A national vocational training agency buys laser welding cells by open tender for its technical colleges. Each cell needs a six-axis collaborative welding arm that carries a laser welding head along seams on a bench. Trainees work beside it without a fence for the arm's motion; laser screening is bought separately. The colleges have no robot specialists, so their own technicians must be able to exchange a failed joint. The control cabinet and laser source come under other lots. The arm must accept their supply and a standard tool face, so that heads can be bought from several makers.

| Need | Target or limit |
|---|---|
| Volume | 1,000 arms a year |
| Payload at the tool face | 5 kg |
| Reach from the shoulder | at least 800 mm |
| Travel of every joint | at least ±140° |
| Joint speed | 150°/s base, shoulder and elbow; 180°/s wrist |
| Repeatability | ±0.03 mm |
| Mass with welding head | at most 28 kg |
| Foot on the bench, without supply connector | within Ø165 mm |
| Supply | 48 V DC behind a 12 A breaker, CAN bus; 200 W typical |
| Environment | IP54, 5 to 40 °C, welding dust |
| Power loss at standstill, full load | tool sinks at most 30 mm |
| Tool face | ISO 9409-1-50-4-M6 |
| Tool signals | M8 socket, eight poles, 24 V, 0.5 A |
| Exchange of one joint | hand tools, 2 hours |
| Safety | ISO 10218-1; stops on contact with a person |
| Price, without head, cabinet and laser | US$ 9,000 |

The designer's answer:

**1. What the shoulder must hold**

The worst static case is the arm stretched level with 5 kg. I set the upper arm at 408 mm, the forearm at 376 mm and the last wrist offset at 102.5 mm, a reach of 886.5 mm. The payload gives 5 × 0.8865 = 4.4 kg·m. The arm beyond the shoulder adds about 7.9 kg·m by estimated masses. Together, 12.3 × 9.81 = about 120 N m. Turning the wrist diagonally puts the tool face at 923 mm and adds about 2 N m.

**2. Two joint sizes, not one or six**

- The elbow holds 50 to 55 N m and wrist 1 about 10 N m.
- Large joints throughout would add about 2.7 kg at each wrist axis. That is 8 kg at 0.8 m, or 64 N m more at the shoulder, which then passes its 140 N m rating.
- Six tailored sizes would multiply tools and spares against the price aim.

So J1 to J3 share a large module, Ø118 × 134 mm, and J4 to J6 a small one, Ø94 × 110 mm. The three wrist housings differ only in their ports.

**3. Torque without backlash**

A planetary gear with 3 arcminutes of play would move the tool 0.77 mm at 886.5 mm. Strain wave reducers avoid that play. With the flexspline held, the ratio is 101.

| Axis | Needs | Drive gives |
|---|---|---|
| J1 | acceleration only | 140 N m rated, 207 peak |
| J2 | about 122 N m | 140, 207 peak |
| J3 | 50 to 55 N m | 140, 207 peak |
| J4 | about 10 N m | 14, 34 peak |
| J5 | about 5 N m | 14, 34 peak |
| J6 | load offset only | 14, 34 peak |

The large motor gives 1.92 N m at 12 A. Less 0.12 for drag, (1.92 − 0.12) × 101 × 0.78 = 142 N m. At 150°/s it turns at 25 × 101 = 2,525 rpm of its 2,850. The small motor turns at 3,030 of 4,500 rpm. Crossed rollers inside each reducer carry the link, so no second output bearing is needed.

One count of a 17-bit output encoder is 0.042 mm at full reach, too coarse for ±0.03 mm. A second ring on the motor shaft gives the fine angle. Two opposite readers on the output ring cancel run-out.

**4. Keeping the forearm over the base**

The upper arm stands 140.5 mm beside the base axis. If the elbow stepped outward again, the forearm would be 281 mm off. The elbow therefore turns back by 140.5 mm, and the forearm runs in the plane of the base axis.

**5. Links that bend little**

The upper tube is 6061-T6, Ø80 × 5 mm and 254 mm long. At 110 N m its bored end sees 110,000 / 19,080 = 6 MPa, so stiffness decides. The forearm's Ø64 × 5 mm section would bend twice as much there. The forearm can be thinner because it carries under half the moment.

The flanges are bonded into bored seats, each with a Ø5 dowel. Welding would soften the T6 tube and pull its faces out of true.

The forearm flange takes the wrist with J4 parallel to J3, or 45° further round. The arm is built at 45°; this needs a numerical solution in the controller.

**6. A joint that a college can exchange**

Screws from inside would mean opening the motor. Instead, hexagon screws stand in the link's port, and the joint's output flange has ten keyholes. It passes over the heads, turns 12° and is tightened with a spanner through the gap. Ten M5 screws at 6.5 kN hold 10 × 6,500 × 0.15 × 0.049 = 478 N m; ten M3 at 2.2 kN hold 125 N m. One radial screw fixes the angle.

An acetal ring and a rubber band close the gap. The ring leaves the spanner 5 mm, or 4 mm on the small joints.

**7. Brakes that catch early and slip**

A spring pushes a pin into a star on each motor shaft. The longest free turn is one spacing of the spokes, when the pin first lands on a spoke. With four spokes that is 90°, or 0.89° at the joint: the tool face would drop some 25 mm, but the head's nozzle about 36 mm, past the 30 mm allowed. The large stars therefore have eight spokes and the small ones six, for 0.45° and 0.59°. J2 then drops the tool face 7 mm, J3 4 mm and the wrist about 1 mm: some 12 mm in all.

The star is gripped between bronze washers, so a hard catch slips before it harms the reducer. On a large joint, 2 × 0.25 × 280 N × 15.7 mm × 101 = 222 N m, against the 369 N m that the reducer bears for a moment.

Each solenoid draws 6 W to pull in. Held that way, six would take 36 W of the 200 W; pulsed to 0.19 A they take about 5 W.

**8. Four wires through turning joints**

Slip rings would cost money and fill the bore. Two power wires and a twisted CAN pair run straight through each joint and twist instead. Over 119 mm, 175° is 1,470°/m, against the 1,710°/m that the wire bears. In the wrist it is 1,770 of 2,550°/m.

A tube that turns with the output keeps them off the fast shaft. AWG16 runs to J4 behind the 12 A breaker. Fused AWG20 serves the wrist. A board in the tool end makes 24 V for the M8 socket. Fibre, gas and water lines stay outside the arm.

**9. Making it at 1,000 a year**

- **Housings and elbow:** gravity die cast A356, painted. Milling a large housing would start from a block of about 5 kg, and there are 3,000 a year. On the housings, casting asks for 1.5° draft, 3.5 mm walls and 1 mm of stock on machined faces. The elbow's turning inside needs a sand core.
- **Base:** turned from hollow bar. Six M6 bolts sit in pockets milled into the tapering wall, which keeps the foot at Ø147.
- **Flanges, hubs, carriers, tool body, head bracket:** turned 6061-T6, then milled or drilled.
- **Link and cable tubes:** drawn 6061-T6 tube, turned or bored at the ends.
- **Rotor shafts:** turned C45 with ground journals.
- **Caps:** moulded ABS, 3,000 of each size, over foam gaskets.
- **Bands:** compression moulded NBR.
- **Brake stars and washers:** laser cut flat.
- **Bought:** reducers, frameless motors, bearings, seals, solenoids, encoder parts, connectors, fasteners and welding head.

**10. Assembly and service**

1. Fit the stator, rotor set and rear carrier in the housing.
2. Add the reducer, output flange and cable tube.
3. Add the brake, encoder rings and drive board. Keep the brake dry and degreased.
4. Couple J1 to the base, thread its wires, then close the base cover.
5. Build upward: J2, upper arm with J3, forearm with J4, J5, J6, tool end.
6. Fit the caps with dry screws, as thread locker cracks ABS. Fit the head and calibrate.

For service, the cap comes off for the plugs and the band for the coupling screws. A knob under the cap releases the brake while the link is supported.

**11. Check against the brief**

- **Volume:** served by casting and moulding the repeated shapes; supply of 6,000 reducers and 6,000 motors a year is to be confirmed.
- **Payload:** drive torque met with the load's centre at the tool face, about 122 of 140 N m at J2 and 10 of 14 at J4. A centre 100 mm further out takes most of J4's margin. The roller bearings' moment ratings are to be confirmed.
- **Reach:** met, 886.5 mm against 800.
- **Travel:** met by the joints themselves, ±175°; J3 is held to about ±160°, where the wrist meets the shoulder. On a flat bench J2 can use only about 100° either side of upright, where the elbow touches down (136 + 408 × cos 101° = 58 mm, about the elbow's radius). That limit is the bench's, not the joint's, and the controller keeps the arm off it: on a flat bench it stops J2 at 100°, where the elbow's axis is still 136 + 408 × cos 100° = 65 mm up. Over the bench J2 thus misses ±140°. A pedestal of about 240 mm would give it; whether the buyer needs that is still to be asked.
- **Speed:** met for each axis, at 2,525 of 2,850 rpm (small: 3,030 of 4,500); combined moves are planned within the breaker's limit.
- **Repeatability:** to be tested.
- **Mass:** met, 25 of 28 kg with an estimated 1 kg of head and bracket.
- **Foot:** met, Ø147 within Ø165; the supply socket reaches 86 mm from the axis.
- **Supply:** 48 V and CAN met; typical 4 A, or 192 W, to be tested.
- **IP54 and temperature:** to be tested. Link flanges and base cover close metal to metal, so this is splash protection only. If welding dust gets through in the test, these joints need sealant.
- **Sinking on power loss:** to be tested; about 27 mm by calculation at the head's nozzle with the arm stretched. Of the 36 mm that four spokes would give there, J2 and J3 make 28, so with eight and six spokes the free drop is 28 × 4/8 + 8 × 4/6 = 19 mm. Slip comes on top. At J2 the gear's losses and drag leave 122 / 101 × 0.78 − 0.12 = 0.82 N m of load on the motor shaft, against the brake's 222 / 101 = 2.2. It slips 0.82 / (2.2 − 0.82) = 0.6 times its 9 mm of free drop, or 5 mm. J3 adds about 1 mm and the wrist 2 mm: 19 + 8 = 27 mm. Without those losses J2 would slip 122/(222 − 122) = 1.2 times its free drop, or 11 mm, and the nozzle would pass 30 mm. Pin delay and slip are therefore to be tested before this counts as met, and so is whether the pins still drop between the spokes at full speed. If the nozzle sinks further than 30 mm, the large stars need more spokes or their brake washers more force.
- **Tool face and socket:** met; four M6 on Ø50, and eight poles with 24 V at 0.8 A against 0.5.
- **Joint exchange:** hand tools suffice; the time is to be tested.
- **Safety:** to be tested. Contact is sensed from motor current, which is cheaper but coarser than torque sensors. The contact forces at speed, and the reliability that ISO 10218-1 asks of the stop, must be worked out first; if the forces are too high, the arm must run slower or get those sensors.
- **Price:** not costed; two joint sizes, castings and current sensing serve it. The sum against US$ 9,000 is due before release.

Known weak spots:

- There are no hard stops, so software protects the wires from over-twisting. This stays open until each joint has a stop or a safety-rated limit.
- The shoulder brake needs dry friction of about 0.14 to hold the full load, and more to stop a falling arm. At every start the controller is to push each closed brake with its motor half as hard again as the full load does (at J2 1.5 × 122 / 101 = 1.8 N m, of the motor's 1.92), and refuse to run if the star slips.
- The heavy screw rings of the castings may hide shrinkage, so the first ones are X-rayed.

To the buyer: the arm is not released until the brake stars, the brake check, the stop on contact and J2's limit over a flat bench are tested.

design.py (build123d, millimetres) builds the pieces and their assembly, and ends with product, the parts list, where each made piece names the folder of its shop programs. Its other words: bodies: what moves as one, the first standing still; joins: how the copies of a body hold; joints: a tree, each at 0 in the pose drawn; holds_by: the pair that keeps a setting, or hand, or load; stops: copies that meet at the end of a range; couples: gears, screws, belts and cables; springs: their two ends; order: each copy with the way it comes from, and how far; show: about six seconds of the product at work; stands: false if it is held, hung or bolted down; mounted: what a wall, door or bench holds; yearly: how many are made in a year; spec: the ratings, loads, sizes and flows of such a product; drives: what moves each axis; tools: tool points with their payload; unit: two parts of one bought reducer or screw; harnesses: wires and cables with their ends, holds and runs, cut to length. Part 1 of 3:

FILE: design.py
"""Six-axis collaborative arm, 5 kg payload, with a laser welding head."""
import functools
from math import cos, radians, sin, tan
from types import SimpleNamespace as Sizes

from build123d import *


# ---------------------------------------------------------------- axes
SHOULDER_HEIGHT = 136
SIDE_STEP = 140.5  # base axis to upper arm, and back from there to the forearm
UPPER_ARM = 408
FOREARM = 376
WRIST_1 = 121.5  # along J4 to J5
WRIST_2 = 102.5  # along J5 to J6
WRIST_3 = 94  # along J6 to the tool face
WRIST_SETTINGS = (0, 45)  # the forearm is built square; its flange takes the wrist with J4 parallel to J3, or one screw further round
WRIST_CLOCKING = WRIST_SETTINGS[1]
TRAVEL = 175  # of every joint; the controller also keeps the links apart, as the wrist meets the shoulder beyond 160 on J3, and stops J2 at 100 from upright on a flat bench
POSE = {1: 9, 2: 22, 3: 63.5, 4: 11, 5: -75, 6: 0}

# ---------------------------------------------------------------- joint modules
# A module's z runs from the open end of its housing to its cap; the side port looks along +x.
LARGE = Sizes(
    name="Large", r=59, port_r=58, port_z=60, top=134, rim_z=97, crown=9, blend=2.2, badge_r=31, gap=9.5, end_z=1.5, ring_h=4.5,
    # coupling
    bolt=5, bolt_len=14, bolt_r=49, washer_d=10, washer_t=1, flange_rim=5, hub_r=43.5, rib_r=(16, 38),
    # strain wave gear with its crossed roller bearing
    gear_r=55, spline_r=42.5, pilot_r=33, teeth_r=32, spline_top=11, race_z=12.5, brim_z=27.5, brim_r=45, gear_seat=31,
    gear_screw=4, gear_screws=12, gear_screw_r=51, gear_screw_len=25, out_screws=16, out_screw_r=38.5, out_screw_len=16,
    # the O-ring under the brim lies on the outer wall of its gland, which is as wide as a cutter that reaches it
    gland_r=47.5, gland_w=6,
    # rotor shaft, bearings and seals
    shaft_r=15, drive_r=14, flats=26, nose_r=12.5, shaft_bore_r=10.5, bearing_r=21, seal_r=18.5, nose_seal_r=16,
    boss_r=24.2, groove_r=13.3, clip_t=1.5, clip_w=3.2,
    # motor
    stator_r=42.5, stack_z=43.5, stack=23, air_r=31.5, rotor_r=25.5, coil_h=5.5, coil_r=40.3,
    # rear end
    mouth_r=56, pocket_corner=2.5, flat_x=43.5, duct_x=54, carrier_z=75, carrier_r=52.5, carrier_x=45.5, fix_r=48.5, post_r=45,
    star_r=35.5, spokes=8, pin_r=33.5, track_r=(14, 22), board_r=52, board_x=46.5, post=45,
    tube_r=9, tube_wall=2, journal_r=8.5, steady_r=11.5, disc_r=25, disc_screw_r=20, bundle=4)
SMALL = Sizes(
    name="Small", r=47, port_r=45.5, port_z=47, top=110, rim_z=81, crown=7, blend=4, badge_r=25, gap=7, end_z=1, ring_h=3,
    bolt=3, bolt_len=12, bolt_r=38, washer_d=7, washer_t=0.5, flange_rim=5, hub_r=33, rib_r=(13, 30),
    # strain wave gear with its crossed roller bearing
    gear_r=35, spline_r=25, pilot_r=19, teeth_r=18, spline_top=8, race_z=9.5, brim_z=18, brim_r=26, gear_seat=20.5,
    gear_screw=3, gear_screws=8, gear_screw_r=32, gear_screw_len=16, out_screws=8, out_screw_r=22, out_screw_len=12, gland_r=28.5, gland_w=2,
    # rotor shaft, bearings and seals
    shaft_r=10, drive_r=9, flats=16.5, nose_r=8, shaft_bore_r=6.5, bearing_r=16, seal_r=13, nose_seal_r=11,
    boss_r=19, groove_r=8.5, clip_t=1.2, clip_w=2.4,
    # motor
    stator_r=25, stack_z=41, stack=8, air_r=17.5, rotor_r=13, coil_h=4, coil_r=22.9,
    # rear end
    mouth_r=41.5, pocket_corner=2, flat_x=26.5, duct_x=39.5, carrier_z=57, carrier_r=40, carrier_x=27, fix_r=34, post_r=35,
    star_r=27, spokes=6, pin_r=25, track_r=(8, 15), board_r=40, board_x=31.5, post=40,
    tube_r=6, tube_wall=2.5, journal_r=5, steady_r=7.5, disc_r=18, disc_screw_r=14, bundle=2.9)
SIZE = {1: LARGE, 2: LARGE, 3: LARGE, 4: SMALL, 5: SMALL, 6: SMALL}

# each housing: its module size, how far the port's lip stands from the axis, and the port's screws
LARGE_PORT = (LARGE, SIDE_STEP - LARGE.port_z - LARGE.gap, 10)
WRIST_1_PORT = (SMALL, 56, 8)
WRIST_2_PORT = (SMALL, WRIST_1 - SMALL.port_z - SMALL.gap, 10)
WRIST_3_PORT = (SMALL, WRIST_2 - SMALL.port_z - SMALL.gap, 10)
PORT = {1: LARGE_PORT, 2: LARGE_PORT, 3: LARGE_PORT, 4: WRIST_1_PORT, 5: WRIST_2_PORT, 6: WRIST_3_PORT}

WALL = 3.5
DRAFT = 1.5
STOCK = 1  # left on cast faces that are machined
SLANT = 22  # of the rim under the cap
FLAT_SLOPE = 0.12  # of the wall between motor and port
DUCT_W = 14  # wire way from the port up to the board
RIB = 3
LEDGE_H, LEDGE_SLOPE = 9, 30  # of the reducer's screw ring where it stands into the port; the slope leaves the die's slide no feather edge
RECESS = 5  # of a port, which centres the flange
BOLTS = 10
TWIST = 12  # degrees from the round end of a keyhole to its seat
KEY_ANGLE = 115  # of the radial locating screw
KEY_SLOT = 4.6
SLIP = 0.02  # off the radius of a pilot
PORT_SLIP = 0.05  # off the radius of a flange in its port, and of the coupling ring in the tool body
TIGHT = 0.006  # on the radius of the rotor's journals, m5
EASY = 0.006  # radial play of the seats that centre the wave generator and the encoder rings
PIN_FIT = 0.03  # by which the reamer for a pressed dowel is under size
BOND = 0.04  # glue line
MOUTH = 3  # depth of the sliding ring's seat
RING_PLAY, RING_WALL = 0.45, 1.55  # of the sliding ring's spigot, which grows in that seat when warm or damp
OUTPUT_Z = -3  # output face of the reducer
PILOT_Z = 1  # end of the output flange's pilot
NOSE_Z = -1.5  # back of the lip seal in that flange
CORD, GLAND_DEPTH, GLAND_W = 1.5, 1.15, 2  # O-rings of the grease room: 23% squeeze, 77% fill
PILOT_GLAND_Z = OUTPUT_Z + 1.2
STATOR_LEDGE, COIL_ROOM = 1, 1.5  # the milled pocket leaves the end winding 1.2 at its side (small: 1.1) and 1.5 under it
BAFFLE_GAP, BAFFLE_STEP = 0.25, 0.5  # of the carrier's lip round the shaft, and under the brake
WAVE_Z = 3  # front of the wave generator
SEAL_W = 4
BEARING_W = 7
CARRIER_T = 5
CARRIER_PILOT = 2
SPRING_H = 1.5  # wave washers as fitted
STAR_T = 2
SPOKE_ROOT, SPOKE_TIP = 7, 3
FRICTION_T = 1  # washers on both sides of the brake star
STEADY_W = 4  # ball bearing in the rotor shaft that carries the cable tube's far end
TUBE_SOCKET = 12  # depth of the cable tube in its hub
LINER_WALL, LINER_PLAY, LINER_FLARE = 0.5, 0.15, 0.7  # PTFE liner of the large cable tubes
PRELOAD_W, PRELOAD_PLAY = 2, 0.2  # radial width of the rear bearing's wave washer, and its play in the bearing's seat
TRACK_W, OUT_RING_H = 5, 6.5  # encoder rings
SET_SCREW, SET_SCREW_LEN = 2.5, 4
KNOB_D = 5  # releases a brake by hand once the cap is off
STUD = 4  # male thread of a standoff
STANDOFF = 25
BOARD_T = 1.6
BUSH_D = 8
BUSH_RIM, BUSH_ROOM = 1, 0.3  # flanges of a cable bush, and the room between the inner one and the small cable tube
DISC_T, DISC_SCREWED = 3, 5.2
CAP_WALL = 2.5
GASKET_T = 3  # closed-cell foam at its free thickness
BAND_SEAT, BAND_STRETCH = 2, 0.01
BAND_LIP, BAND_SQUEEZE = 2, 0.6  # room under the band for its lip, and how far that is bent
RATIO = 101  # flexspline held, circular spline as the output
POST_ANGLES = (60, 180, 300)
STANDOFF_ANGLES = (46, 160, 314)
CARRIER_ANGLES = (85, 200, 278)
DISC_ANGLES = (0, 120, 240)
LEAD_ANGLE, LEAD_SLOT = 120, 9  # notch in the carrier for the motor leads
BRAKE_ANGLE = 240
BRAKE_STROKE = 2.5
BRAKE_OHMS, BRAKE_HOLD = 24, 0.19  # the solenoid's coil, and the amps that keep its pin drawn in
BRACKET = Sizes(w=24, front=-6.5, foot=4.5, back=12.5, arm_z=4, h=8, screw=(8.5, 8), bore=8)  # about the brake pin
SOLENOID_R, SOLENOID_FLANGE = 6.5, 1.5

for j in (LARGE, SMALL):
    j.flange_r = j.port_r - 2.5
    j.band_r = j.port_r - 1.7  # seat of the rubber band
    j.face_z = -j.gap - RECESS
    j.keyhole = j.washer_d + 0.5
    j.front_z = j.gear_seat + 5.5  # front rotor bearing
    j.magnet_z = max(j.stack_z - 2, j.front_z + BEARING_W + 1.5)
    j.seat_r = j.bearing_r + EASY  # the outer rings slide in; a wave washer stronger than the reducer's thrust holds the front one on its shoulder
    j.pocket_r, j.pocket_z = j.stator_r - STATOR_LEDGE, j.stack_z - j.coil_h - COIL_ROOM  # round the lower end winding
    j.deck = j.carrier_z + CARRIER_T
    j.rear_z = j.deck - 1.5 - SPRING_H - BEARING_W  # rear rotor bearing
    j.star_z = j.deck + FRICTION_T
    j.clip_z = j.star_z + STAR_T + FRICTION_T + SPRING_H
    j.cap_boss = j.top - j.deck - j.post  # from the cap's top down to its posts
    j.wheel_z = j.deck + 8.5  # motor encoder wheel
    j.tail_z = j.wheel_z + 7  # end of the rotor shaft
    j.tail_r = j.drive_r - 0.5
    j.board_z = j.deck + STANDOFF
    j.track_z = j.board_z - 1.5
    j.ring_seat_r = j.journal_r - 0.2  # of the output encoder ring
    j.notch_r = j.air_r + 1.5 + LEAD_SLOT / 2
    j.clip_x = j.board_x + 3.5

# ---------------------------------------------------------------- base, links, tool end
BASE_R, BASE_FOOT = 73.5, 6
BASE_H = SHOULDER_HEIGHT - LARGE.port_z - LARGE.gap
BASE_BOLT_R, BASE_BOLT_D, BASE_POCKET_D, BASE_POCKET_Z = 67, 6.6, 12, 13
BASE_BOLT_ANGLES = range(30, 360, 60)
BASE_PIN_ANGLES, BASE_PIN_D = (60, 240), 6
COVER_R, COVER_T, COVER_SCREW_R, COVER_ANGLES = 61, 3, 55, (75, 195, 315)
SOCKET_X, SOCKET_Z, SOCKET_FLAT, SOCKET_HOLE, SOCKET_SCREW_Y = 64, 18, 42, 22, 15  # bulkhead housing, size 3A
EARTH_R, EARTH_ANGLE, EARTH_Z = 45, 72, 31  # earth screw under a ledge in the base
UPPER_R, FOREARM_R, LINK_WALL, SPIGOT = 40, 32, 5, 35
LINK_CUT, LINK_PIN_D, LINK_PIN_LEN, LINK_PIN_Z = 0.5, 5, 10, 20  # the tubes' seats are turned true, bonded and pinned
LINK_BLEND, LINK_NECK = 2, 2.5  # from a flange into its tube
PANEL_L, PANEL_W, PANEL_DEPTH, PANEL_Z = 80, 18, 1.6, 140  # sunk field on the forearm, on the side of the upper arm
UPPER_FLANGE_T, FOREARM_FLANGE_T, COLLAR_T = 3.5, 5, 4
UPPER_TUBE = UPPER_ARM - 2 * (LARGE_PORT[1] + UPPER_FLANGE_T + LINK_NECK)
ELBOW_DROP = LARGE_PORT[1]
ELBOW_REACH, ELBOW_END_R, ELBOW_WALL, ELBOW_SOCKET, ELBOW_RING = 84, 45, 5, 24, 19
ELBOW_MOUTH_R, ELBOW_PIN_X = 41, ELBOW_REACH - 12
FOREARM_TUBE = FOREARM - WRIST_1_PORT[1] - FOREARM_FLANGE_T - LINK_NECK - ELBOW_REACH + ELBOW_SOCKET
ELBOW_SOCKET_R = FOREARM_R - LINK_CUT + 2 * BOND
# the tool end has the lip of its coupling ring at z = 0
TOOL_FACE = SMALL.port_z + SMALL.gap - WRIST_3
TOOL_RING, TOOL_BOSS, TOOL_ROOM_R, TOOL_LEDGE, TOOL_WELL_R = -12, 6.5, 33, -25, 24
TOOL_SCREW_ANGLES = [a for a in range(0, 360, 36) if a % 180]
TOOL_BOARD_R, TOOL_BOARD_SCREW_R, TOOL_BOARD_ANGLES = 32, 28, (105, 225, 345)
TOOL_SOCKET_ANGLE, TOOL_SOCKET_Z, TOOL_SOCKET_R = 180, -19.5, 46
INSET = Sizes(w=20, h=15, corner=2, t=1.5, floor=45, z=-22.5, play=0.3)  # black plate in the side of the tool end
TOOL_PINS = {"GND": "white", "+24V": "brown", "IO2": "green", "IO3": "yellow", "IO0": "grey", "AI1": "pink", "IO1": "blue", "AI0": "red"}  # M8, in the pins' order
# ISO 9409-1-50-4-M6
ISO_R, ISO_BOSS_R, ISO_RECESS_R, ISO_RECESS, ISO_PIN_D, ISO_PIN_ANGLE, ISO_ANGLES = 25, 31.5, 15.75, 6, 6, 45, (0, 90, 180, 270)
ADAPTER_T, ADAPTER_PILOT, HEAD_SCREW_R, HEAD_ANGLES = 6, 4, 10, (45, 135, 225, 315)
HEAD_W, HEAD_GRIP_Z, HEAD_GRIP_ANGLE, HEAD_TIP = 28, -86, 32, -222

PITCH = {2.5: 0.45, 3: 0.5, 4: 0.7, 5: 0.8, 6: 1, 8: 1.25}
CLEAR = {3: 3.4, 4: 4.5, 5: 5.5, 6: 6.6}
UP = (Align.CENTER, Align.CENTER, Align.MIN)
DOWN = (Align.CENTER, Align.CENTER, Align.MAX)


# ---------------------------------------------------------------- sketches and features
def polar(r, angle, z=0):
    return r * cos(radians(angle)), r * sin(radians(angle)), z


def around(r, angles, z=0):
    return [polar(r, a, z) for a in angles]


def spaced(count, first=0.5):
    return [(k + first) * 360 / count for k in range(count)]


def lean(depth):
    return depth * tan(radians(DRAFT))


def broken(points):
    """Corners (r, z) of a turned outline; a third number chamfers that corner."""
    out = []
    for before, p, after in zip([points[-1], *points], points, [*points[1:], points[0]]):
        here = Vector(*p[:2])
        out += [tuple(here + (Vector(*q[:2]) - here).normalized() * p[2])[:2] for q in (before, after)] if len(p) > 2 else [p]
    return out


def half(points):
    """Half section of a turned shape."""
    return Face(Wire.make_polygon([(r, 0, z) for r, z in broken(points)]))


def turned(points):
    with BuildPart() as piece:
        revolve(half(points), Axis.Z)
    return piece.part


def ring(inner, outer, low, high):
    return turned([(inner, low), (outer, low), (outer, high), (inner, high)])


def drill_depth(d, screwed):
    """Full-diameter depth of a tapped hole whose screw goes in so far."""
    return screwed + 3.2 * PITCH[d]


def tapped(d, screwed):
    """A blind tapped hole, from z = 0 downward."""
    core, thread, deep = (d - PITCH[d]) / 2, screwed + 1.6 * PITCH[d], drill_depth(d, screwed)
    return turned([(0, 0), (d / 2, 0), (d / 2, -thread), (core, -thread), (core, -deep), (0, -deep - core * tan(radians(20)))])


def port_screw(j, count):
    """The thread in a port, and how far its screws go in."""
    return (j.bolt, j.bolt_len - j.flange_rim - j.washer_t) if count == BOLTS else (4, 6)


def key_angle(count):
    """The locating screw lies between two screws of the port."""
    return KEY_ANGLE if count == BOLTS else 360 / count


def coupling_seat(j, count=BOLTS):
    """What is machined out of a port whose lip lies at z = 0: recess, screw holes and the locating slot."""
    with BuildPart() as seat:
        revolve(half([(0, 0), (j.flange_r + 0.4, 0), (j.flange_r, -0.4), (j.flange_r, -RECESS), (0, -RECESS)]), Axis.Z)
        with Locations(*around(j.bolt_r, spaced(count), -RECESS)):
            add(tapped(*port_screw(j, count)))
        with PolarLocations(j.port_r, 1, key_angle(count)):
            Box(8, KEY_SLOT, RECESS, align=DOWN)
    return seat.part


def port_place(j, neck):
    """On the lip of the side port: z looks out, x toward the cap."""
    return Plane((neck, 0, j.port_z), x_dir=(0, 0, 1), z_dir=(1, 0, 0)).location


def rim_plane(j, rise=0):
    return Plane(Pos(0, 0, j.rim_z + rise) * Rot(0, -SLANT, 0))


def flat_plane(j, out=0):
    return Plane((j.flat_x + out, 0, j.stack_z), z_dir=(1, 0, -FLAT_SLOPE))


def d_shape(r, x, corner=0):
    """A disc with a flat on the port's side."""
    with BuildSketch() as disc:
        Circle(r)
        with Locations((x + r, 0)):
            Rectangle(2 * r, 2 * r, mode=Mode.SUBTRACT)
        if corner:
            fillet(disc.vertices().group_by(Axis.X)[-1], corner)
    return disc.sketch


# ---------------------------------------------------------------- housings
def housing_skin(j, neck, stock=0):
    with BuildPart() as skin:
        with Locations((0, 0, -2 * j.blend)):
            Cylinder(j.r, j.top + 2 * j.blend, align=UP, rotation=(0, 0, 180))
        with Locations(port_place(j, 2 * j.r)):
            Cylinder(j.port_r, 2 * j.r, align=DOWN)
        fillet(skin.edges().filter_by(GeomType.BSPLINE), j.blend)
        split(bisect_by=Plane.XY.offset(j.end_z - stock))
        split(bisect_by=Plane.YZ.offset(neck + stock), keep=Keep.BOTTOM)
        split(bisect_by=rim_plane(j), keep=Keep.BOTTOM)
    return skin.part


def gear_room(j):
    """Cored from the output end."""
    core, bore, floor, mid = j.seal_r - STOCK, j.gear_r - STOCK, j.gear_seat - STOCK, j.front_z - 1
    with BuildPart() as room:
        revolve(half([(0, j.end_z - STOCK), (bore, j.end_z - STOCK), (bore - lean(floor), floor, 1), (core, floor, 0.5), (core - 0.2, mid), (0, mid)]), Axis.Z)
        if j.mouth_r > j.gear_r + WALL:
            extrude(Plane.XY.offset(j.end_z - STOCK) * d_shape(j.mouth_r - STOCK, j.gear_r + 0.8, 6), amount=j.brim_z - j.end_z - 2, taper=DRAFT)
    return room.part


def sleeve_pockets(j):
    """Between the motor's sleeve and the outer wall; ribs carry the carrier's screws."""
    with BuildSketch() as pockets:
        add(d_shape(j.r - WALL - lean(j.top - j.carrier_z) - 0.3, j.flat_x - 0.5))
        Circle(j.stator_r + 4, mode=Mode.SUBTRACT)
        for angle in CARRIER_ANGLES:
            with PolarLocations(j.fix_r, 1, angle):
                Rectangle(30, 9, mode=Mode.SUBTRACT)
        fillet(pockets.vertices(), j.pocket_corner)
    return pockets.sketch


def motor_room(j):
    """Cored from the cap's end."""
    web, boss, deck = j.gear_seat + 5.5, j.front_z + BEARING_W, j.carrier_z + STOCK
    core, seat, coil = j.seal_r - STOCK - 0.2, j.bearing_r - STOCK, j.pocket_r - STOCK - lean(j.stack_z - web)
    duct_z = j.port_z + j.rib_r[0] + 4
    with BuildPart() as room:
        revolve(half([(0, deck), (j.r - WALL - lean(j.top - deck), deck), (j.r - WALL, j.top), (0, j.top)]), Axis.Z)
        split(bisect_by=flat_plane(j), keep=Keep.BOTTOM)
        revolve(half([(0, j.front_z - 1), (core, j.front_z - 1), (core + 0.2, j.front_z + STOCK), (seat - 0.2, j.front_z + STOCK), (seat, boss),
                      (j.boss_r, boss), (j.boss_r + 0.3, web, 1), (coil, web, 1), (coil + lean(deck - web) / 1.5, deck), (0, deck)]), Axis.Z)
        extrude(Plane.XY.offset(deck) * sleeve_pockets(j), amount=j.gear_seat + 12 - deck, taper=DRAFT)
        with BuildSketch(Plane.XY.offset(duct_z)):
            with Locations((j.duct_x - 9, 0)):
                RectangleRounded(18, DUCT_W - 2, 3)
        with BuildSketch(Plane.XY.offset(j.top)):
            with Locations((j.duct_x - 9, 0)):
                RectangleRounded(20, DUCT_W, 4)
        loft()
    return room.part


def port_ribs(j, count):
    """The pockets between the two rings and the radial ribs of a port."""
    inner, middle = j.rib_r
    with BuildSketch() as pockets:
        Circle(j.flange_r - 2)
        Circle(middle + RIB / 2, mode=Mode.SUBTRACT)
        Circle(middle - RIB / 2)
        Circle(inner + RIB / 2, mode=Mode.SUBTRACT)
        with PolarLocations(middle, count, 180 / count):
            Rectangle(2 * (middle - inner), RIB, mode=Mode.SUBTRACT)
        with PolarLocations(middle + 10, count, 180 / count):
            Rectangle(20, j.bolt + 6, mode=Mode.SUBTRACT)
        fillet(pockets.vertices(), 2)
        Circle(inner - RIB / 2)
    return [f for f in pockets.faces() if f.center().X < middle or abs(f.center().Y) > 1]  # the wire way passes behind one sector


def port_room(j, neck, count):
    """Cored from the port: pockets down to the motor's wall, and the wire opening."""
    face = Plane(port_place(j, neck - RECESS + STOCK))
    ledge_r, ledge_z = j.gear_r + WALL, j.gear_seat + LEDGE_H
    with BuildPart() as wall:
        Cylinder(j.r - 0.3, j.top, align=UP, rotation=(0, 0, 180))
        split(bisect_by=flat_plane(j, WALL), keep=Keep.BOTTOM)
        add(turned([(0, 0), (ledge_r, 0), (ledge_r, ledge_z), (0, ledge_z + ledge_r * tan(radians(LEDGE_SLOPE)))]), rotation=(0, 0, 180))
        if j.mouth_r > j.gear_r + WALL:
            collar = extrude(d_shape(j.r - 0.3, j.gear_r + WALL + 0.5), amount=j.brim_z + 5, mode=Mode.PRIVATE)
            add(collar.split(Plane(Pos(j.gear_r, 0, j.brim_z + 0.5) * Rot(0, 2 * DRAFT, 0)), Keep.BOTTOM))
    with BuildPart() as room:
        for pocket in port_ribs(j, count):
            extrude(face * pocket, amount=0.42 * j.r + RECESS - neck, taper=DRAFT)
        with BuildSketch(face):
            with Locations((j.rib_r[0] + 3, 0)):
                RectangleRounded(20, 8, 2)
        extrude(amount=0.5 * j.r + RECESS - neck, taper=DRAFT / 2)
        add(wall.part, mode=Mode.SUBTRACT)
    return room.part


def housing(j, neck, count):
    with BuildPart() as body:
        add(housing_skin(j, neck))
        for room in (gear_room(j), motor_room(j), port_room(j, neck, count)):
            add(room, mode=Mode.SUBTRACT)
        # seats of sliding ring, reducer, lip seal, front bearing and stator, the end winding's pocket and the O-ring's gland
        mouth, boss = j.end_z + MOUTH, j.front_z + BEARING_W
        revolve(half([(0, 0), (j.r + 1, 0), (j.r + 1, j.end_z), (j.mouth_r, j.end_z, 0.4), (j.mouth_r, mouth), (j.gear_r, mouth), (j.gear_r, j.gear_seat),
                      (j.seal_r, j.gear_seat, 0.4), (j.seal_r, j.front_z), (j.seat_r, j.front_z), (j.seat_r, boss, 0.4),
                      (j.boss_r + 1, boss), (j.coil_r, j.stack_z), (j.stator_r, j.stack_z),
                      (j.stator_r, j.carrier_z), (0, j.carrier_z)]), Axis.Z, mode=Mode.SUBTRACT)
        add(ring(j.air_r, j.pocket_r, j.pocket_z, j.stack_z), mode=Mode.SUBTRACT)
        add(ring(j.gland_r - j.gland_w, j.gland_r, j.gear_seat, j.gear_seat + GLAND_DEPTH), mode=Mode.SUBTRACT)
        extrude(Plane.XY.offset(j.carrier_z) * d_shape(j.carrier_r + 0.7, j.carrier_x + 1.2, 10), amount=2 * STOCK, mode=Mode.SUBTRACT)
        with Locations(*around(j.fix_r, CARRIER_ANGLES, j.carrier_z)):
            add(tapped(4, 7), mode=Mode.SUBTRACT)
        with Locations(*around(j.gear_screw_r, spaced(j.gear_screws), j.gear_seat)):
            add(tapped(j.gear_screw, j.race_z + j.gear_screw_len - j.gear_seat), rotation=(180, 0, 0), mode=Mode.SUBTRACT)
        with Locations(port_place(j, neck)):
            add(coupling_seat(j, count), mode=Mode.SUBTRACT)
    return body.part


def make_large_housing():
    return housing(*LARGE_PORT)


def make_wrist_1_housing():
    return housing(*WRIST_1_PORT)


def make_wrist_2_housing():
    return housing(*WRIST_2_PORT)


def make_wrist_3_housing():
    return housing(*WRIST_3_PORT)


# ---------------------------------------------------------------- caps
CAP_SKIRT, CAP_BEAD, CAP_LIP = 1.2, 4, 1.5
CAP_SEAT = 2 / 3 * GASKET_T / cos(radians(SLANT))  # 1 of squeeze, against 0.4 of scatter on the cast rim


def dome(j, inset):
    """The cap's drafted cup with its rounded crown and sunk middle, inset from the outside."""
    low, top = j.rim_z - 0.5 * j.r, j.top - inset
    foot = j.r + 0.4 - inset
    with BuildPart() as cup:
        revolve(half([(0, low), (foot, low), (foot - lean(top - low), top), (j.badge_r + 1, top), (j.badge_r - 1, top - 0.8), (0, top - 0.8)]), Axis.Z)
        fillet(cup.edges().filter_by(GeomType.CIRCLE).group_by(Axis.Z)[-1].sort_by(SortBy.RADIUS)[-1], j.crown - inset)
    return cup.part


def rim_band(j, r, low, high, taper):
    """A drafted disc that follows the slanted rim."""
    with BuildPart() as band:
        for rise, radius in ((low, r), (high, r - taper)):
            with BuildSketch(rim_plane(j, rise)):
                Ellipse(radius / cos(radians(SLANT)), radius)
        loft(ruled=True)
    return band.part


def cap_outside(j):
    with BuildPart() as outside:
        add(dome(j, 0))
        split(bisect_by=rim_plane(j))
        add(rim_band(j, j.r + CAP_LIP + 0.3, -CAP_SKIRT, CAP_BEAD, 0.3))
        with Locations(*around(j.post_r, POST_ANGLES, j.top)):
            add(turned([(0, 0), (3.2, 0), (3, 2.5 - j.cap_boss), (1.75, 2.5 - j.cap_boss), (1.7, -j.cap_boss), (0, -j.cap_boss)]), mode=Mode.SUBTRACT)
    return outside.part


def cap_inside(j):
    with BuildPart() as inside:
        add(dome(j, CAP_WALL))
        split(bisect_by=rim_plane(j))
        add(rim_band(j, j.r + 0.35, -CAP_SKIRT, CAP_SEAT, 0.1))
        with Locations(*around(j.post_r, POST_ANGLES, j.top - j.cap_boss)):
            Cone(4.8, 5.1, j.cap_boss, align=UP, mode=Mode.SUBTRACT)
    return inside.part


def cap(j):
    with BuildPart() as shell:
        add(cap_outside(j))
        add(cap_inside(j), mode=Mode.SUBTRACT)
    return shell.part


def gasket_radii(j):
    return [(r / cos(radians(SLANT)), r) for r in (j.r - 0.4, j.r - 3.8)]


def gasket(j):
    with BuildPart() as seal:
        with BuildSketch():
            outer, inner = gasket_radii(j)
            Ellipse(*outer)
            Ellipse(*inner, mode=Mode.SUBTRACT)
        extrude(amount=GASKET_T)
    return seal.part


# ---------------------------------------------------------------- output end of a module
def flange_outline(j):
    back, seal, pilot = j.face_z + j.flange_rim, NOSE_Z - SEAL_W, j.pilot_r - SLIP
    root, low, high = j.pilot_r - GLAND_DEPTH, PILOT_GLAND_Z, PILOT_GLAND_Z + GLAND_W
    return [(j.disc_r + 0.2, j.face_z, 0.3), (j.flange_r - PORT_SLIP, j.face_z, 0.5), (j.flange_r - PORT_SLIP, back, 0.3), (j.hub_r, back), (j.hub_r, OUTPUT_Z, 0.3),
            (pilot, OUTPUT_Z), (pilot, low), (root, low), (root, high), (pilot, high), (pilot, PILOT_Z, 0.3),
            (j.nose_seal_r + 1.4, PILOT_Z), (j.nose_seal_r, NOSE_Z), (j.nose_seal_r, seal), (j.nose_r + 1, seal),
            (j.nose_r + 1, j.face_z + DISC_T, 0.3), (j.disc_r + 0.2, j.face_z + DISC_T)]


def output_flange(j):
    """An O-ring on its pilot shuts the grease off from the screw holes; those inside the pilot are blind."""
    with BuildPart() as flange:
        revolve(half(flange_outline(j)), Axis.Z)
        with BuildSketch(Plane.XY.offset(j.face_z)):
            for angle in spaced(BOLTS):
                SlotArc(Edge.make_circle(j.bolt_r, start_angle=angle, end_angle=angle + TWIST), CLEAR[j.bolt])
            with PolarLocations(j.bolt_r, BOLTS, 180 / BOLTS + TWIST):
                Circle(j.keyhole / 2)
        extrude(amount=j.flange_rim, mode=Mode.SUBTRACT)
        with Locations(*around(j.out_screw_r, spaced(j.out_screws), j.face_z)):
            Cylinder(CLEAR[j.gear_screw] / 2, -j.face_z, align=UP, mode=Mode.SUBTRACT)
            Cylinder(0.75 * j.gear_screw + 0.75, j.gear_screw + 0.5, align=UP, mode=Mode.SUBTRACT)
        with Locations(*around(j.disc_screw_r, DISC_ANGLES, j.face_z + DISC_T)):
            add(tapped(3, DISC_SCREWED), rotation=(180, 0, 0), mode=Mode.SUBTRACT)
        with Locations(key_place(j, j.face_z)):
            add(tapped(2.5, 5), mode=Mode.SUBTRACT)
    return flange.part


def key_place(j, face_z, count=BOLTS):
    """Under the head of the radial locating screw."""
    return Rot(0, 0, key_angle(count)) * Pos(j.flange_r - PORT_SLIP, 0, face_z + RECESS / 2) * Rot(0, 90, 0)


def sliding_ring_outline(j):
    """It turns with the output flange; the band presses it against the housing's end, on which it slides. It leaves the spanner a slot of 5 (small: 4)."""
    spigot, collar, top = j.mouth_r - RING_PLAY, BAND_SEAT - j.ring_h, j.end_z + MOUTH - 0.3
    bore = spigot - RING_WALL
    return [(bore, -j.ring_h), (j.band_r, -j.ring_h, 0.2), (j.band_r, collar), (j.r - 0.3, collar, 0.4), (j.r - 0.3, j.end_z), (spigot, j.end_z), (spigot, top, 0.4), (bore, top)]


def sliding_ring(j):
    return turned(sliding_ring_outline(j))


def band_outline(j):
    """Free: the whole section lies 1% under its seat. A ledge bears under the sliding ring, and a thin lip presses on the port with about 20 N."""
    top, foot, tip = BAND_SEAT - j.ring_h, BAND_LIP - j.gap, -BAND_SQUEEZE - j.gap
    fitted = [(j.port_r - 3.2, foot), (j.port_r - 3.2, -j.ring_h), (j.band_r, -j.ring_h), (j.band_r, top), (j.port_r + 0.6, top), (j.port_r + 0.6, foot),
              (j.port_r - 1.9, foot), (j.port_r - 0.3, tip), (j.port_r - 1.4, tip)]
    return [(r - BAND_STRETCH * j.band_r, z) for r, z in fitted]


def band(j):
    with BuildPart() as seal:
        revolve(half(band_outline(j)), Axis.Z)
        with Locations((0, 0, BAND_LIP - j.gap)), PolarLocations(j.port_r - 1.2, 1, KEY_ANGLE):  # a tab shuts the locating slot and takes the band round
            Box(2.2, KEY_SLOT + 0.2, BAND_LIP + 2, align=DOWN)
        with Locations(key_place(j, j.face_z)):
            Cylinder(2.1, RECESS, align=UP, mode=Mode.SUBTRACT)
    return seal.part


def tube_hub_outline(j):
    face, back, step, sleeve = j.face_z + 0.2, j.face_z + DISC_T, NOSE_Z - SEAL_W - 1, j.shaft_bore_r - 0.4
    floor = face + BOARD_T
    return [(BUSH_D / 2, face), (j.disc_r, face), (j.disc_r, back), (j.nose_r + 1 - SLIP, back), (j.nose_r + 1 - SLIP, step, 0.3), (sleeve, step),
            (sleeve, floor + TUBE_SOCKET, 0.3), (j.journal_r + SLIP, floor + TUBE_SOCKET, 0.3), (j.journal_r + SLIP, floor), (BUSH_D / 2, floor)]


def countersunk(d, depth):
    """A countersunk clearance hole for ISO 10642, from z = 0 downward."""
    head = 1.12 * d
    return turned([(0, 0), (head, 0), (CLEAR[d] / 2, CLEAR[d] / 2 - head), (CLEAR[d] / 2, -depth), (0, -depth)])


def tube_hub(j):
    with BuildPart() as hub:
        revolve(half(tube_hub_outline(j)), Axis.Z)
        with Locations(*around(j.disc_screw_r, DISC_ANGLES, j.face_z + 0.2)):
            add(countersunk(3, DISC_T), rotation=(180, 0, 0), mode=Mode.SUBTRACT)
    return hub.part


def cable_tube_outline(j):
    """The large tube stands on the floor of its hub. The small one is narrower than the cable bush, so it ends above that and stands by its lower shoulder
    on the hub's sleeve. The upper shoulder sets the encoder's air gap of 0.5."""
    bore, floor, high = j.tube_r - j.tube_wall, j.face_z + 0.2 + BOARD_T, j.track_z - 0.5
    low, spigot = (floor, floor + TUBE_SOCKET + 0.5) if j is LARGE else (floor + BUSH_RIM + BUSH_ROOM, floor + TUBE_SOCKET)
    journal, shoulder = j.tail_z - STEADY_W - 0.5, j.track_z - OUT_RING_H
    mouth = (bore, low, LINER_FLARE) if j is LARGE else (bore, low)
    return [mouth, (j.journal_r, low, 0.3), (j.journal_r, spigot), (j.tube_r, spigot), (j.tube_r, journal), (j.journal_r, journal),
            (j.journal_r, shoulder), (j.ring_seat_r, shoulder), (j.ring_seat_r, high, 0.3), (bore, high)]


def cable_tube(j):
    return turned(cable_tube_outline(j))


def tube_liner(j):
    """It keeps the twisting trunk off the metal; its flared end is caught between the cable tube and the floor of the hub."""
    (bore, low, flare), *_, (_, high) = cable_tube_outline(j)
    outer, inner = bore - LINER_PLAY, bore - LINER_PLAY - LINER_WALL
    return turned([(inner, low, flare), (bore + flare, low), (outer, low + flare + LINER_PLAY), (outer, high), (inner, high)])


# ---------------------------------------------------------------- motor end of a module
def shaft_outline(j):
    front, back, slot = NOSE_Z - SEAL_W - 0.5, j.tail_z, j.clip_t + 0.1
    cam, track, journal, collar = j.drive_r - EASY, j.shaft_r - BOND, j.shaft_r + TIGHT, j.shaft_r + 1.4
    magnet, drive = j.rotor_r - BOND, j.drive_r - SLIP
    return [(j.shaft_bore_r, front), (j.nose_r, front, 0.4), (j.nose_r, NOSE_Z + 1), (cam, NOSE_Z + 1, 0.3),
            (cam, WAVE_Z - slot), (j.groove_r, WAVE_Z - slot), (j.groove_r, WAVE_Z), (cam, WAVE_Z),
            (cam, j.spline_top), (track, j.spline_top, 0.3), (track, j.front_z), (journal, j.front_z), (journal, j.front_z + BEARING_W), (collar, j.front_z + BEARING_W),
            (collar, j.magnet_z), (magnet, j.magnet_z, 0.5), (magnet, j.stack_z + j.stack + 2, 0.5), (collar, j.stack_z + j.stack + 2),
            (collar, j.rear_z), (journal, j.rear_z), (journal, j.deck, 0.3), (drive, j.deck),
            (drive, j.clip_z - 0.1), (j.groove_r, j.clip_z - 0.1), (j.groove_r, j.clip_z + j.clip_t), (drive, j.clip_z + j.clip_t),
            (drive, j.wheel_z), (j.tail_r - EASY, j.wheel_z), (j.tail_r - EASY, back, 0.3),
            (j.steady_r - TIGHT, back, 0.2), (j.steady_r - TIGHT, back - STEADY_W), (j.shaft_bore_r, back - STEADY_W)]


def shaft_flats(j):
    return (NOSE_Z + 1, j.spline_top), (j.deck, j.tail_z)


def rotor_shaft(j):
    with BuildPart() as shaft:
        revolve(half(shaft_outline(j)), Axis.Z)
        for low, high in shaft_flats(j):  # two flats drive the wave generator, two the friction washers and the encoder
            with Locations((0, 0, low)), GridLocations(j.flats + 10, 1, 2, 1):
                Box(10, 2 * j.shaft_r, high - low, align=UP, mode=Mode.SUBTRACT)
    return shaft.part


def two_flats(j, play):
    with BuildSketch() as bore:
        Circle(j.drive_r + play)
        Rectangle(j.flats + 0.04 + 2 * play, 4 * j.drive_r, mode=Mode.INTERSECT)
    return bore.sketch


def carrier_outline(j):
    """Its lip closes in on the shaft: what the sealed bearing may still throw off is caught under it, away from the brake."""
    pilot, lip = j.carrier_z - CARRIER_PILOT, j.deck - 1.5
    return [(j.seat_r, j.rear_z, 0.4), (j.boss_r - 0.7, j.rear_z, 0.5), (j.boss_r - 0.7, pilot), (j.stator_r - EASY, pilot, 0.4), (j.stator_r - EASY, j.carrier_z),
            (j.carrier_r, j.carrier_z, 0.3), (j.carrier_r, j.deck, 0.3), (j.bearing_r - 3, j.deck, 0.3), (j.bearing_r - 3, j.deck - BAFFLE_STEP),
            (j.shaft_r + BAFFLE_GAP, j.deck - BAFFLE_STEP), (j.shaft_r + BAFFLE_GAP, lip), (j.seat_r, lip)]


def brake_place(j):
    return Rot(0, 0, BRAKE_ANGLE) * Pos(j.pin_r, 0, j.deck)


def bracket_screws(j):
    return [brake_place(j) * Pos(BRACKET.screw[0], side * BRACKET.screw[1], 0) for side in (1, -1)]


def carrier_threads(j):
    return [*around(j.post_r, POST_ANGLES, j.deck), *around(j.fix_r - 1, STANDOFF_ANGLES, j.deck), *(tuple(p.position) for p in bracket_screws(j))]


def carrier(j):
    with BuildPart() as plate:
        revolve(half(carrier_outline(j)), Axis.Z)
        split(bisect_by=Plane.YZ.offset(j.carrier_x), keep=Keep.BOTTOM)
        with BuildSketch(Plane.XY.offset(j.deck)):
            with PolarLocations(j.notch_r + 20, 1, LEAD_ANGLE):
                SlotCenterToCenter(40, LEAD_SLOT)
        extrude(amount=-CARRIER_T - CARRIER_PILOT, mode=Mode.SUBTRACT)
        with Locations(*around(j.fix_r, CARRIER_ANGLES, j.deck)):
            Hole(CLEAR[4] / 2)
        with Locations(*carrier_threads(j)):
            Hole(1.5)
    return plate.part


def star_sketch(j):
    with BuildSketch() as star:
        hub = j.drive_r + 4.5
        with Locations(Rot(0, 0, BRAKE_ANGLE)):
            Circle(hub)
        with PolarLocations(hub - 1, j.spokes, BRAKE_ANGLE + 180 / j.spokes):
            length = j.star_r - hub + 1
            Polygon((0, -SPOKE_ROOT / 2), (length, -SPOKE_TIP / 2), (length, SPOKE_TIP / 2), (0, SPOKE_ROOT / 2), align=None)
        corners = star.vertices().filter_by(lambda v: v.distance_to(polar(hub, BRAKE_ANGLE)) > 1).sort_by_distance((0, 0, 0))
        fillet(corners[:2 * j.spokes], 3)
        fillet(star.vertices().sort_by_distance((0, 0, 0))[-2 * j.spokes:], 0.8)
        Circle(j.drive_r + 0.15, mode=Mode.SUBTRACT)
    return star.sketch


def friction_sketch(j):
    with BuildSketch() as washer:
        Circle(j.drive_r + 3.3)
        add(two_flats(j, 0.15), mode=Mode.SUBTRACT)
    return washer.sketch


def friction_washer(j):
    with BuildPart() as washer:
        extrude(friction_sketch(j), amount=FRICTION_T)
    return washer.part


def brake_star(j):
    """Hardened, and gripped dry between two keyed bronze washers. All are degreased, and the bearings beside them are sealed.
    
    Its light, tapered spokes spring when they strike the pin."""
    with BuildPart() as star:
        extrude(star_sketch(j), amount=STAR_T)
    return star.part


def bracket_section():
    b = BRACKET
    return [(b.foot, 0), (b.back, 0), (b.back, b.h), (b.front, b.h), (b.front, b.arm_z), (b.foot, b.arm_z)]


def make_solenoid_bracket():
    b = BRACKET
    with BuildPart() as bracket:
        with BuildSketch(Plane.XZ):
            Polygon(*bracket_section(), align=None)
        extrude(amount=b.w / 2, both=True)
        Hole(b.bore / 2)
        with Locations((b.screw[0], b.screw[1]), (b.screw[0], -b.screw[1])):
            Hole(CLEAR[3] / 2)
    return bracket.part


CLIP_PEG, CLIP_REACH = 3, 8
# where the sockets stand on a drive board: power and bus toward the tube and toward the port, and the motor's underneath
LARGE.sockets = Sizes(tube_power=(0, -36), port_power=(22, 22), tube_bus=(15, -12), port_bus=(35, -12), motor=(12, 38))
SMALL.sockets = Sizes(tube_power=(0, -30), port_power=(9, 18.5), tube_bus=(11, -11), port_bus=(22, -11), motor=(8, 29))
BRAKE_SOCKET = -17  # beside the solenoid


def board_sketch(j):
    with BuildSketch() as outline:
        add(d_shape(j.board_r, j.board_x))
        with PolarLocations(j.post_r + 6.4, len(POST_ANGLES), POST_ANGLES[0]):
            SlotOverall(20, 7.2, mode=Mode.SUBTRACT)
        Circle(BUSH_D / 2, mode=Mode.SUBTRACT)
        with PolarLocations(j.pin_r, 1, BRAKE_ANGLE):
            Circle(KNOB_D / 2 + 0.5, mode=Mode.SUBTRACT)
    return outline.sketch


def drive_board(j):
    with BuildPart() as board:
        extrude(board_sketch(j), amount=BOARD_T)
        with Locations(*around(j.fix_r - 1, STANDOFF_ANGLES)):
            Hole(1.6)
        with Locations((j.clip_x - CLIP_REACH, 0)):
            Hole(CLIP_PEG / 2)
    return board.part


def make_large_cap():
    return cap(LARGE)


def make_small_cap():
    return cap(SMALL)


def make_large_gasket():
    return gasket(LARGE)


def make_small_gasket():
    return gasket(SMALL)


def make_large_output_flange():
    return output_flange(LARGE)


def make_small_output_flange():
    return output_flange(SMALL)


def make_large_sliding_ring():
    return sliding_ring(LARGE)


def make_small_sliding_ring():
    return sliding_ring(SMALL)


def make_large_band():
    return band(LARGE)


def make_small_band():
    return band(SMALL)


def make_large_tube_hub():
    return tube_hub(LARGE)


def make_small_tube_hub():
    return tube_hub(SMALL)


def make_large_cable_tube():
    return cable_tube(LARGE)


def make_small_cable_tube():
    return cable_tube(SMALL)


def make_large_rotor_shaft():
    return rotor_shaft(LARGE)


def make_small_rotor_shaft():
    return rotor_shaft(SMALL)


def make_large_carrier():
    return carrier(LARGE)


def make_small_carrier():
    return carrier(SMALL)


def make_large_brake_star():
    return brake_star(LARGE)


def make_small_brake_star():
    return brake_star(SMALL)


def make_large_friction_washer():
    return friction_washer(LARGE)


def make_small_friction_washer():
    return friction_washer(SMALL)


def make_large_drive_board():
    return drive_board(LARGE)


def make_small_drive_board():
    return drive_board(SMALL)


# ---------------------------------------------------------------- base
def base_outline():
    face = BASE_H - RECESS
    return [(COVER_R + 0.3, 0), (BASE_R, 0, 0.5), (BASE_R, BASE_FOOT), (LARGE.port_r + 0.5, BASE_H), (LARGE.flange_r, BASE_H, 0.4), (LARGE.flange_r, face),
            (EARTH_R - 5, face, 0.5), (EARTH_R - 5, EARTH_Z, 0.5), (50, EARTH_Z), (50, COVER_T + 0.3), (COVER_R + 0.3, COVER_T + 0.3)]


SOCKET_PLACE = Pos(SOCKET_X, 0, SOCKET_Z) * Rot(0, 90, 0)

EARTH_PLACE = Rot(0, 0, EARTH_ANGLE) * Pos(EARTH_R, 0, EARTH_Z) * Rot(180, 0, 0)


def make_base():
    with BuildPart() as base:
        revolve(half(base_outline()), Axis.Z)
        with Locations((0, 0, BASE_H)):
            add(coupling_seat(LARGE), mode=Mode.SUBTRACT)
        with Locations(*around(BASE_BOLT_R, BASE_BOLT_ANGLES, BASE_POCKET_Z)):
            Cylinder(BASE_POCKET_D / 2, BASE_H, align=UP, mode=Mode.SUBTRACT)
            Hole(BASE_BOLT_D / 2)
        with Locations(*around(BASE_BOLT_R, BASE_PIN_ANGLES)):
            add(pin_hole(BASE_PIN_D, 7), rotation=(180, 0, 0), mode=Mode.SUBTRACT)
        with Locations(*around(COVER_SCREW_R, COVER_ANGLES, COVER_T + 0.3)):
            add(tapped(3, 5), rotation=(180, 0, 0), mode=Mode.SUBTRACT)
        with Locations(EARTH_PLACE):
            add(tapped(4, 7.2), mode=Mode.SUBTRACT)
        with Locations(SOCKET_PLACE):
            Box(2 * BASE_H, SOCKET_FLAT, 20, align=UP, mode=Mode.SUBTRACT)
            Cylinder(SOCKET_HOLE / 2, 20, align=DOWN, mode=Mode.SUBTRACT)
            with Locations((0, SOCKET_SCREW_Y), (0, -SOCKET_SCREW_Y)):
                add(tapped(3, 6), mode=Mode.SUBTRACT)
    return base.part


def pin_hole(d, depth):
    """A blind reamed hole, from z = 0 downward."""
    pilot = d / 2 - 0.1
    return turned([(0, 0), (d / 2, 0), (d / 2, -depth), (pilot, -depth), (pilot, -depth - 0.7), (0, -depth - 0.7 - pilot * tan(radians(20)))])


def make_base_cover():
    with BuildPart() as cover:
        Cylinder(COVER_R, COVER_T, align=UP)
        with Locations(*around(COVER_SCREW_R, COVER_ANGLES)):
            add(countersunk(3, COVER_T), rotation=(180, 0, 0), mode=Mode.SUBTRACT)
    return cover.part


# ---------------------------------------------------------------- links
def blended(outline, corner):
    """A turned shape whose corner (r, z) is blended into the tube."""
    with BuildPart() as piece:
        section = half(outline)
        revolve(section.fillet_2d(LINK_BLEND, [section.vertices().sort_by_distance((corner[0], 0, corner[1]))[0]]), Axis.Z)
    return piece.part


def link_pin(tube_r, z, angle=0):
    """On the outside of a tube, where a dowel goes in along z."""
    return Rot(0, 0, angle) * Pos(tube_r, 0, z) * Rot(0, -90, 0)


UPPER_PINS = [link_pin(UPPER_R, z) for z in (LINK_PIN_Z, UPPER_TUBE - LINK_PIN_Z)]
FOREARM_PINS = [link_pin(FOREARM_R, ELBOW_PIN_X - ELBOW_REACH + ELBOW_SOCKET, 180), link_pin(FOREARM_R, FOREARM_TUBE - LINK_PIN_Z, -90)]


def link_flange_outline(j, tube_r, thick):
    """The port's lip lies at z = 0; the spigot is bonded into the tube."""
    spigot, bore, neck = tube_r - LINK_WALL + LINK_CUT - 2 * BOND, tube_r - LINK_WALL - 4, thick + LINK_NECK
    return [(bore, -RECESS, 1), (j.flange_r - PORT_SLIP, -RECESS, 0.5), (j.flange_r - PORT_SLIP, 0.2), (j.port_r, 0.2), (j.port_r, thick, 0.8),
            (tube_r, thick), (tube_r, neck), (spigot, neck), (spigot, neck + SPIGOT, 0.8), (bore, neck + SPIGOT, 1)]


def link_flange(j, tube_r, thick, count, settings=(0,)):
    with BuildPart() as flange:
        add(blended(link_flange_outline(j, tube_r, thick), (tube_r, thick)))
        with Locations(*around(j.bolt_r, spaced(count))):
            Hole(CLEAR[port_screw(j, count)[0]] / 2)
        with Locations(*(Rot(0, 0, -setting) * key_place(j, -RECESS, count) for setting in settings)):
            add(tapped(2.5, 5), mode=Mode.SUBTRACT)
        with Locations(link_pin(tube_r, thick + LINK_NECK + LINK_PIN_Z)):
            Cylinder((LINK_PIN_D - PIN_FIT) / 2, LINK_PIN_LEN, align=UP, mode=Mode.SUBTRACT)
    return flange.part


def make_upper_flange():
    return link_flange(LARGE, UPPER_R, UPPER_FLANGE_T, BOLTS)


def make_forearm_flange():
    return link_flange(SMALL, FOREARM_R, FOREARM_FLANGE_T, WRIST_1_PORT[2], WRIST_SETTINGS)


def bored_end(tube_r, end, inward):
    bore, floor = tube_r - LINK_WALL, end + inward * (SPIGOT + 1)
    return [(bore + LINK_CUT, end, 0.5), (bore + LINK_CUT, floor), (bore, floor)]


def upper_tube_outline():
    return [(UPPER_R, 0), (UPPER_R, UPPER_TUBE), *bored_end(UPPER_R, UPPER_TUBE, -1), *bored_end(UPPER_R, 0, 1)[::-1]]


def forearm_tube_outline():
    seat = FOREARM_R - LINK_CUT
    return [(FOREARM_R - LINK_WALL, 0), (seat, 0, 0.5), (seat, ELBOW_SOCKET + 0.5), (FOREARM_R, ELBOW_SOCKET + 0.5), (FOREARM_R, FOREARM_TUBE), *bored_end(FOREARM_R, FOREARM_TUBE, -1)]


def link_tube(outline, pins):
    with BuildPart() as tube:
        revolve(half(outline), Axis.Z)
        with Locations(*pins):
            Cylinder(LINK_PIN_D / 2, LINK_PIN_LEN + LINK_WALL, mode=Mode.SUBTRACT)
    return tube.part


def make_upper_tube():
    return link_tube(upper_tube_outline(), UPPER_PINS)


def make_forearm_tube():
    with BuildPart() as tube:
        add(link_tube(forearm_tube_outline(), FOREARM_PINS))
        with BuildSketch(Plane.XZ.offset(FOREARM_R - PANEL_DEPTH)):
            with Locations((0, PANEL_Z)):
                SlotOverall(PANEL_L, PANEL_W, rotation=90)
        extrude(amount=2 * PANEL_DEPTH, mode=Mode.SUBTRACT)
    return tube.part


def collar_outline():
    bore = FOREARM_R + 0.2
    return [(bore, 0), (ELBOW_END_R, 0, 0.3), (ELBOW_END_R, COLLAR_T, 1), (bore, COLLAR_T, 0.3)]


def make_forearm_collar():
    """Covers the elbow's machined end."""
    return turned(collar_outline())


# The elbow has J3's axis as z, its lip at z = 0, and turns toward +x. Rows: x, z of the middle, degrees turned, radius.
ELBOW_ROWS = [(0, 0, 0, 58), (1, -12, 9, 58), (5, -25, 19, 57), (11, -37, 30, 56), (19, -48, 41, 55), (30, -58, 53, 53),
              (43, -65, 65, 51), (57, -69, 76, 49), (71, -71, 85, 47), (ELBOW_REACH, -ELBOW_DROP, 90, ELBOW_END_R)]
ELBOW_END = Pos(ELBOW_REACH, 0, -ELBOW_DROP) * Rot(0, 90, 0)


@functools.cache
def elbow_body(wall=0):
    planes = [Plane((x, 0, z), x_dir=(0, 1, 0), z_dir=(sin(radians(a)), 0, -cos(radians(a)))) for x, z, a, _ in ELBOW_ROWS]
    return Solid.make_loft([Wire.make_circle(row[3] - wall, plane) for row, plane in zip(ELBOW_ROWS, planes)])


def elbow_room(past=1):
    """The sand core."""
    with BuildPart() as room:
        add(elbow_body(ELBOW_WALL))
        split(bisect_by=Plane.XY.offset(-ELBOW_RING), keep=Keep.BOTTOM)
        split(bisect_by=Plane.YZ.offset(ELBOW_REACH - 7), keep=Keep.BOTTOM)
        with Locations(ELBOW_END):  # sleeve for the tube
            Cylinder(FOREARM_R + 4, ELBOW_SOCKET + 3, align=DOWN, mode=Mode.SUBTRACT)
        with Locations((0, 0, past)):
            Cylinder(ELBOW_MOUTH_R, past + ELBOW_RING + 4, align=DOWN)
        with Locations(ELBOW_END * Pos(0, 0, past)):
            Cylinder(FOREARM_R - 2, past + ELBOW_SOCKET + 6, align=DOWN)
    return room.part


def make_elbow():
    with BuildPart() as elbow:
        add(elbow_body())
        add(elbow_room(), mode=Mode.SUBTRACT)
        add(coupling_seat(LARGE), mode=Mode.SUBTRACT)
        with Locations(ELBOW_END):
            socket = ELBOW_SOCKET_R
            add(turned([(0, 0), (socket + 0.5, 0), (socket, -0.5), (socket, -ELBOW_SOCKET), (0, -ELBOW_SOCKET)]), mode=Mode.SUBTRACT)
        with Locations(ELBOW_PIN):
            Cylinder((LINK_PIN_D - PIN_FIT) / 2, 30, align=UP, mode=Mode.SUBTRACT)
    return elbow.part


ELBOW_PIN = Pos(ELBOW_PIN_X, FOREARM_R - LINK_WALL - 1, -ELBOW_DROP) * Rot(-90, 0, 0)  # clocks the tube


# ---------------------------------------------------------------- tool end
def coupling_ring_outline():
    return [(TOOL_ROOM_R - 3, TOOL_RING - 2, 0.3), (TOOL_ROOM_R - PORT_SLIP, TOOL_RING - 2, 0.4), (TOOL_ROOM_R - PORT_SLIP, TOOL_RING),
            (SMALL.r, TOOL_RING, 0.3), (SMALL.r, 0, 0.5), (SMALL.flange_r, 0, 0.4), (SMALL.flange_r, -RECESS), (TOOL_ROOM_R - 3, -RECESS, 0.5)]


def make_coupling_ring():
    with BuildPart() as collar:
        revolve(half(coupling_ring_outline()), Axis.Z)
        with Locations(*around(SMALL.bolt_r, spaced(BOLTS))):
            Hole(SMALL.bolt / 2)
        with Locations(*around(SMALL.bolt_r, TOOL_SCREW_ANGLES, -RECESS)):
            add(countersunk(3, 8), mode=Mode.SUBTRACT)
        with PolarLocations(SMALL.port_r, 1, KEY_ANGLE):
            Box(8, KEY_SLOT, RECESS, align=DOWN, mode=Mode.SUBTRACT)
    return collar.part


def tool_body_outline():
    return [(0, TOOL_FACE + ISO_RECESS), (ISO_RECESS_R, TOOL_FACE + ISO_RECESS), (ISO_RECESS_R, TOOL_FACE, 0.5), (ISO_BOSS_R, TOOL_FACE, 0.5),
            (ISO_BOSS_R, TOOL_FACE + TOOL_BOSS), (SMALL.r, TOOL_FACE + TOOL_BOSS, 1), (SMALL.r, TOOL_RING, 0.3), (TOOL_ROOM_R, TOOL_RING, 0.4),
            (TOOL_ROOM_R, TOOL_LEDGE), (TOOL_WELL_R, TOOL_LEDGE), (TOOL_WELL_R, TOOL_LEDGE - 2.5), (0, TOOL_LEDGE - 2.5)]


TOOL_SOCKET_PLACE = Rot(0, 0, TOOL_SOCKET_ANGLE) * Pos(TOOL_SOCKET_R, 0, TOOL_SOCKET_Z) * Rot(0, 90, 0)
INSET_PLACE = Pos(0, -INSET.floor, INSET.z) * Rot(90, 0, 0)


def inset_sketch(play=0):
    with BuildSketch() as outline:
        RectangleRounded(INSET.w + 2 * play, INSET.h + 2 * play, INSET.corner + play)
    return outline.sketch


def make_tool_plate():
    with BuildPart() as plate:
        extrude(inset_sketch(), amount=INSET.t)
    return plate.part


def make_tool_body():
    with BuildPart() as body:
        revolve(half(tool_body_outline()), Axis.Z)
        with Locations(*around(SMALL.bolt_r, TOOL_SCREW_ANGLES, TOOL_RING)):
            add(tapped(3, 5), mode=Mode.SUBTRACT)
        with Locations(*around(TOOL_BOARD_SCREW_R, TOOL_BOARD_ANGLES, TOOL_LEDGE)):
            add(tapped(3, 4.5), mode=Mode.SUBTRACT)
        with Locations(*around(ISO_R, ISO_ANGLES, TOOL_FACE)):
            add(tapped(6, 7.5), rotation=(180, 0, 0), mode=Mode.SUBTRACT)
        with Locations(polar(ISO_R, ISO_PIN_ANGLE, TOOL_FACE)):
            add(pin_hole(ISO_PIN_D, 7), rotation=(180, 0, 0), mode=Mode.SUBTRACT)
        with Locations(TOOL_SOCKET_PLACE):
            Cylinder(6, 2, align=UP, mode=Mode.SUBTRACT)
            Cylinder(4, 15, align=DOWN, mode=Mode.SUBTRACT)
        extrude(INSET_PLACE * inset_sketch(INSET.play), amount=SMALL.r + 1 - INSET.floor, mode=Mode.SUBTRACT)
    return body.part


def make_tool_board():
    with BuildPart() as board:
        Cylinder(TOOL_BOARD_R, BOARD_T, align=UP)
        with Locations(*around(TOOL_BOARD_SCREW_R, TOOL_BOARD_ANGLES)):
            Hole(1.6)
    return board.part


def head_bracket_outline():
    return [(0, -ADAPTER_T), (ISO_BOSS_R + 1.5, -ADAPTER_T, 0.5), (ISO_BOSS_R + 1.5, 0, 0.3), (ISO_RECESS_R - SLIP, 0), (ISO_RECESS_R - SLIP, ADAPTER_PILOT, 0.5), (0, ADAPTER_PILOT)]


def make_head_bracket():  # mates with ISO 9409-1-50-4-M6
    with BuildPart() as plate:
        revolve(half(head_bracket_outline()), Axis.Z)
        with Locations(*around(ISO_R, ISO_ANGLES, -ADAPTER_T)):
            add(countersunk(6, ADAPTER_T), rotation=(180, 0, 0), mode=Mode.SUBTRACT)
        with Locations(polar(ISO_R, ISO_PIN_ANGLE)):
            Hole((ISO_PIN_D - PIN_FIT) / 2)
        with Locations(*around(HEAD_SCREW_R, HEAD_ANGLES, ADAPTER_PILOT)):
            CounterBoreHole(CLEAR[4] / 2, 4, 4.5)
    return plate.part
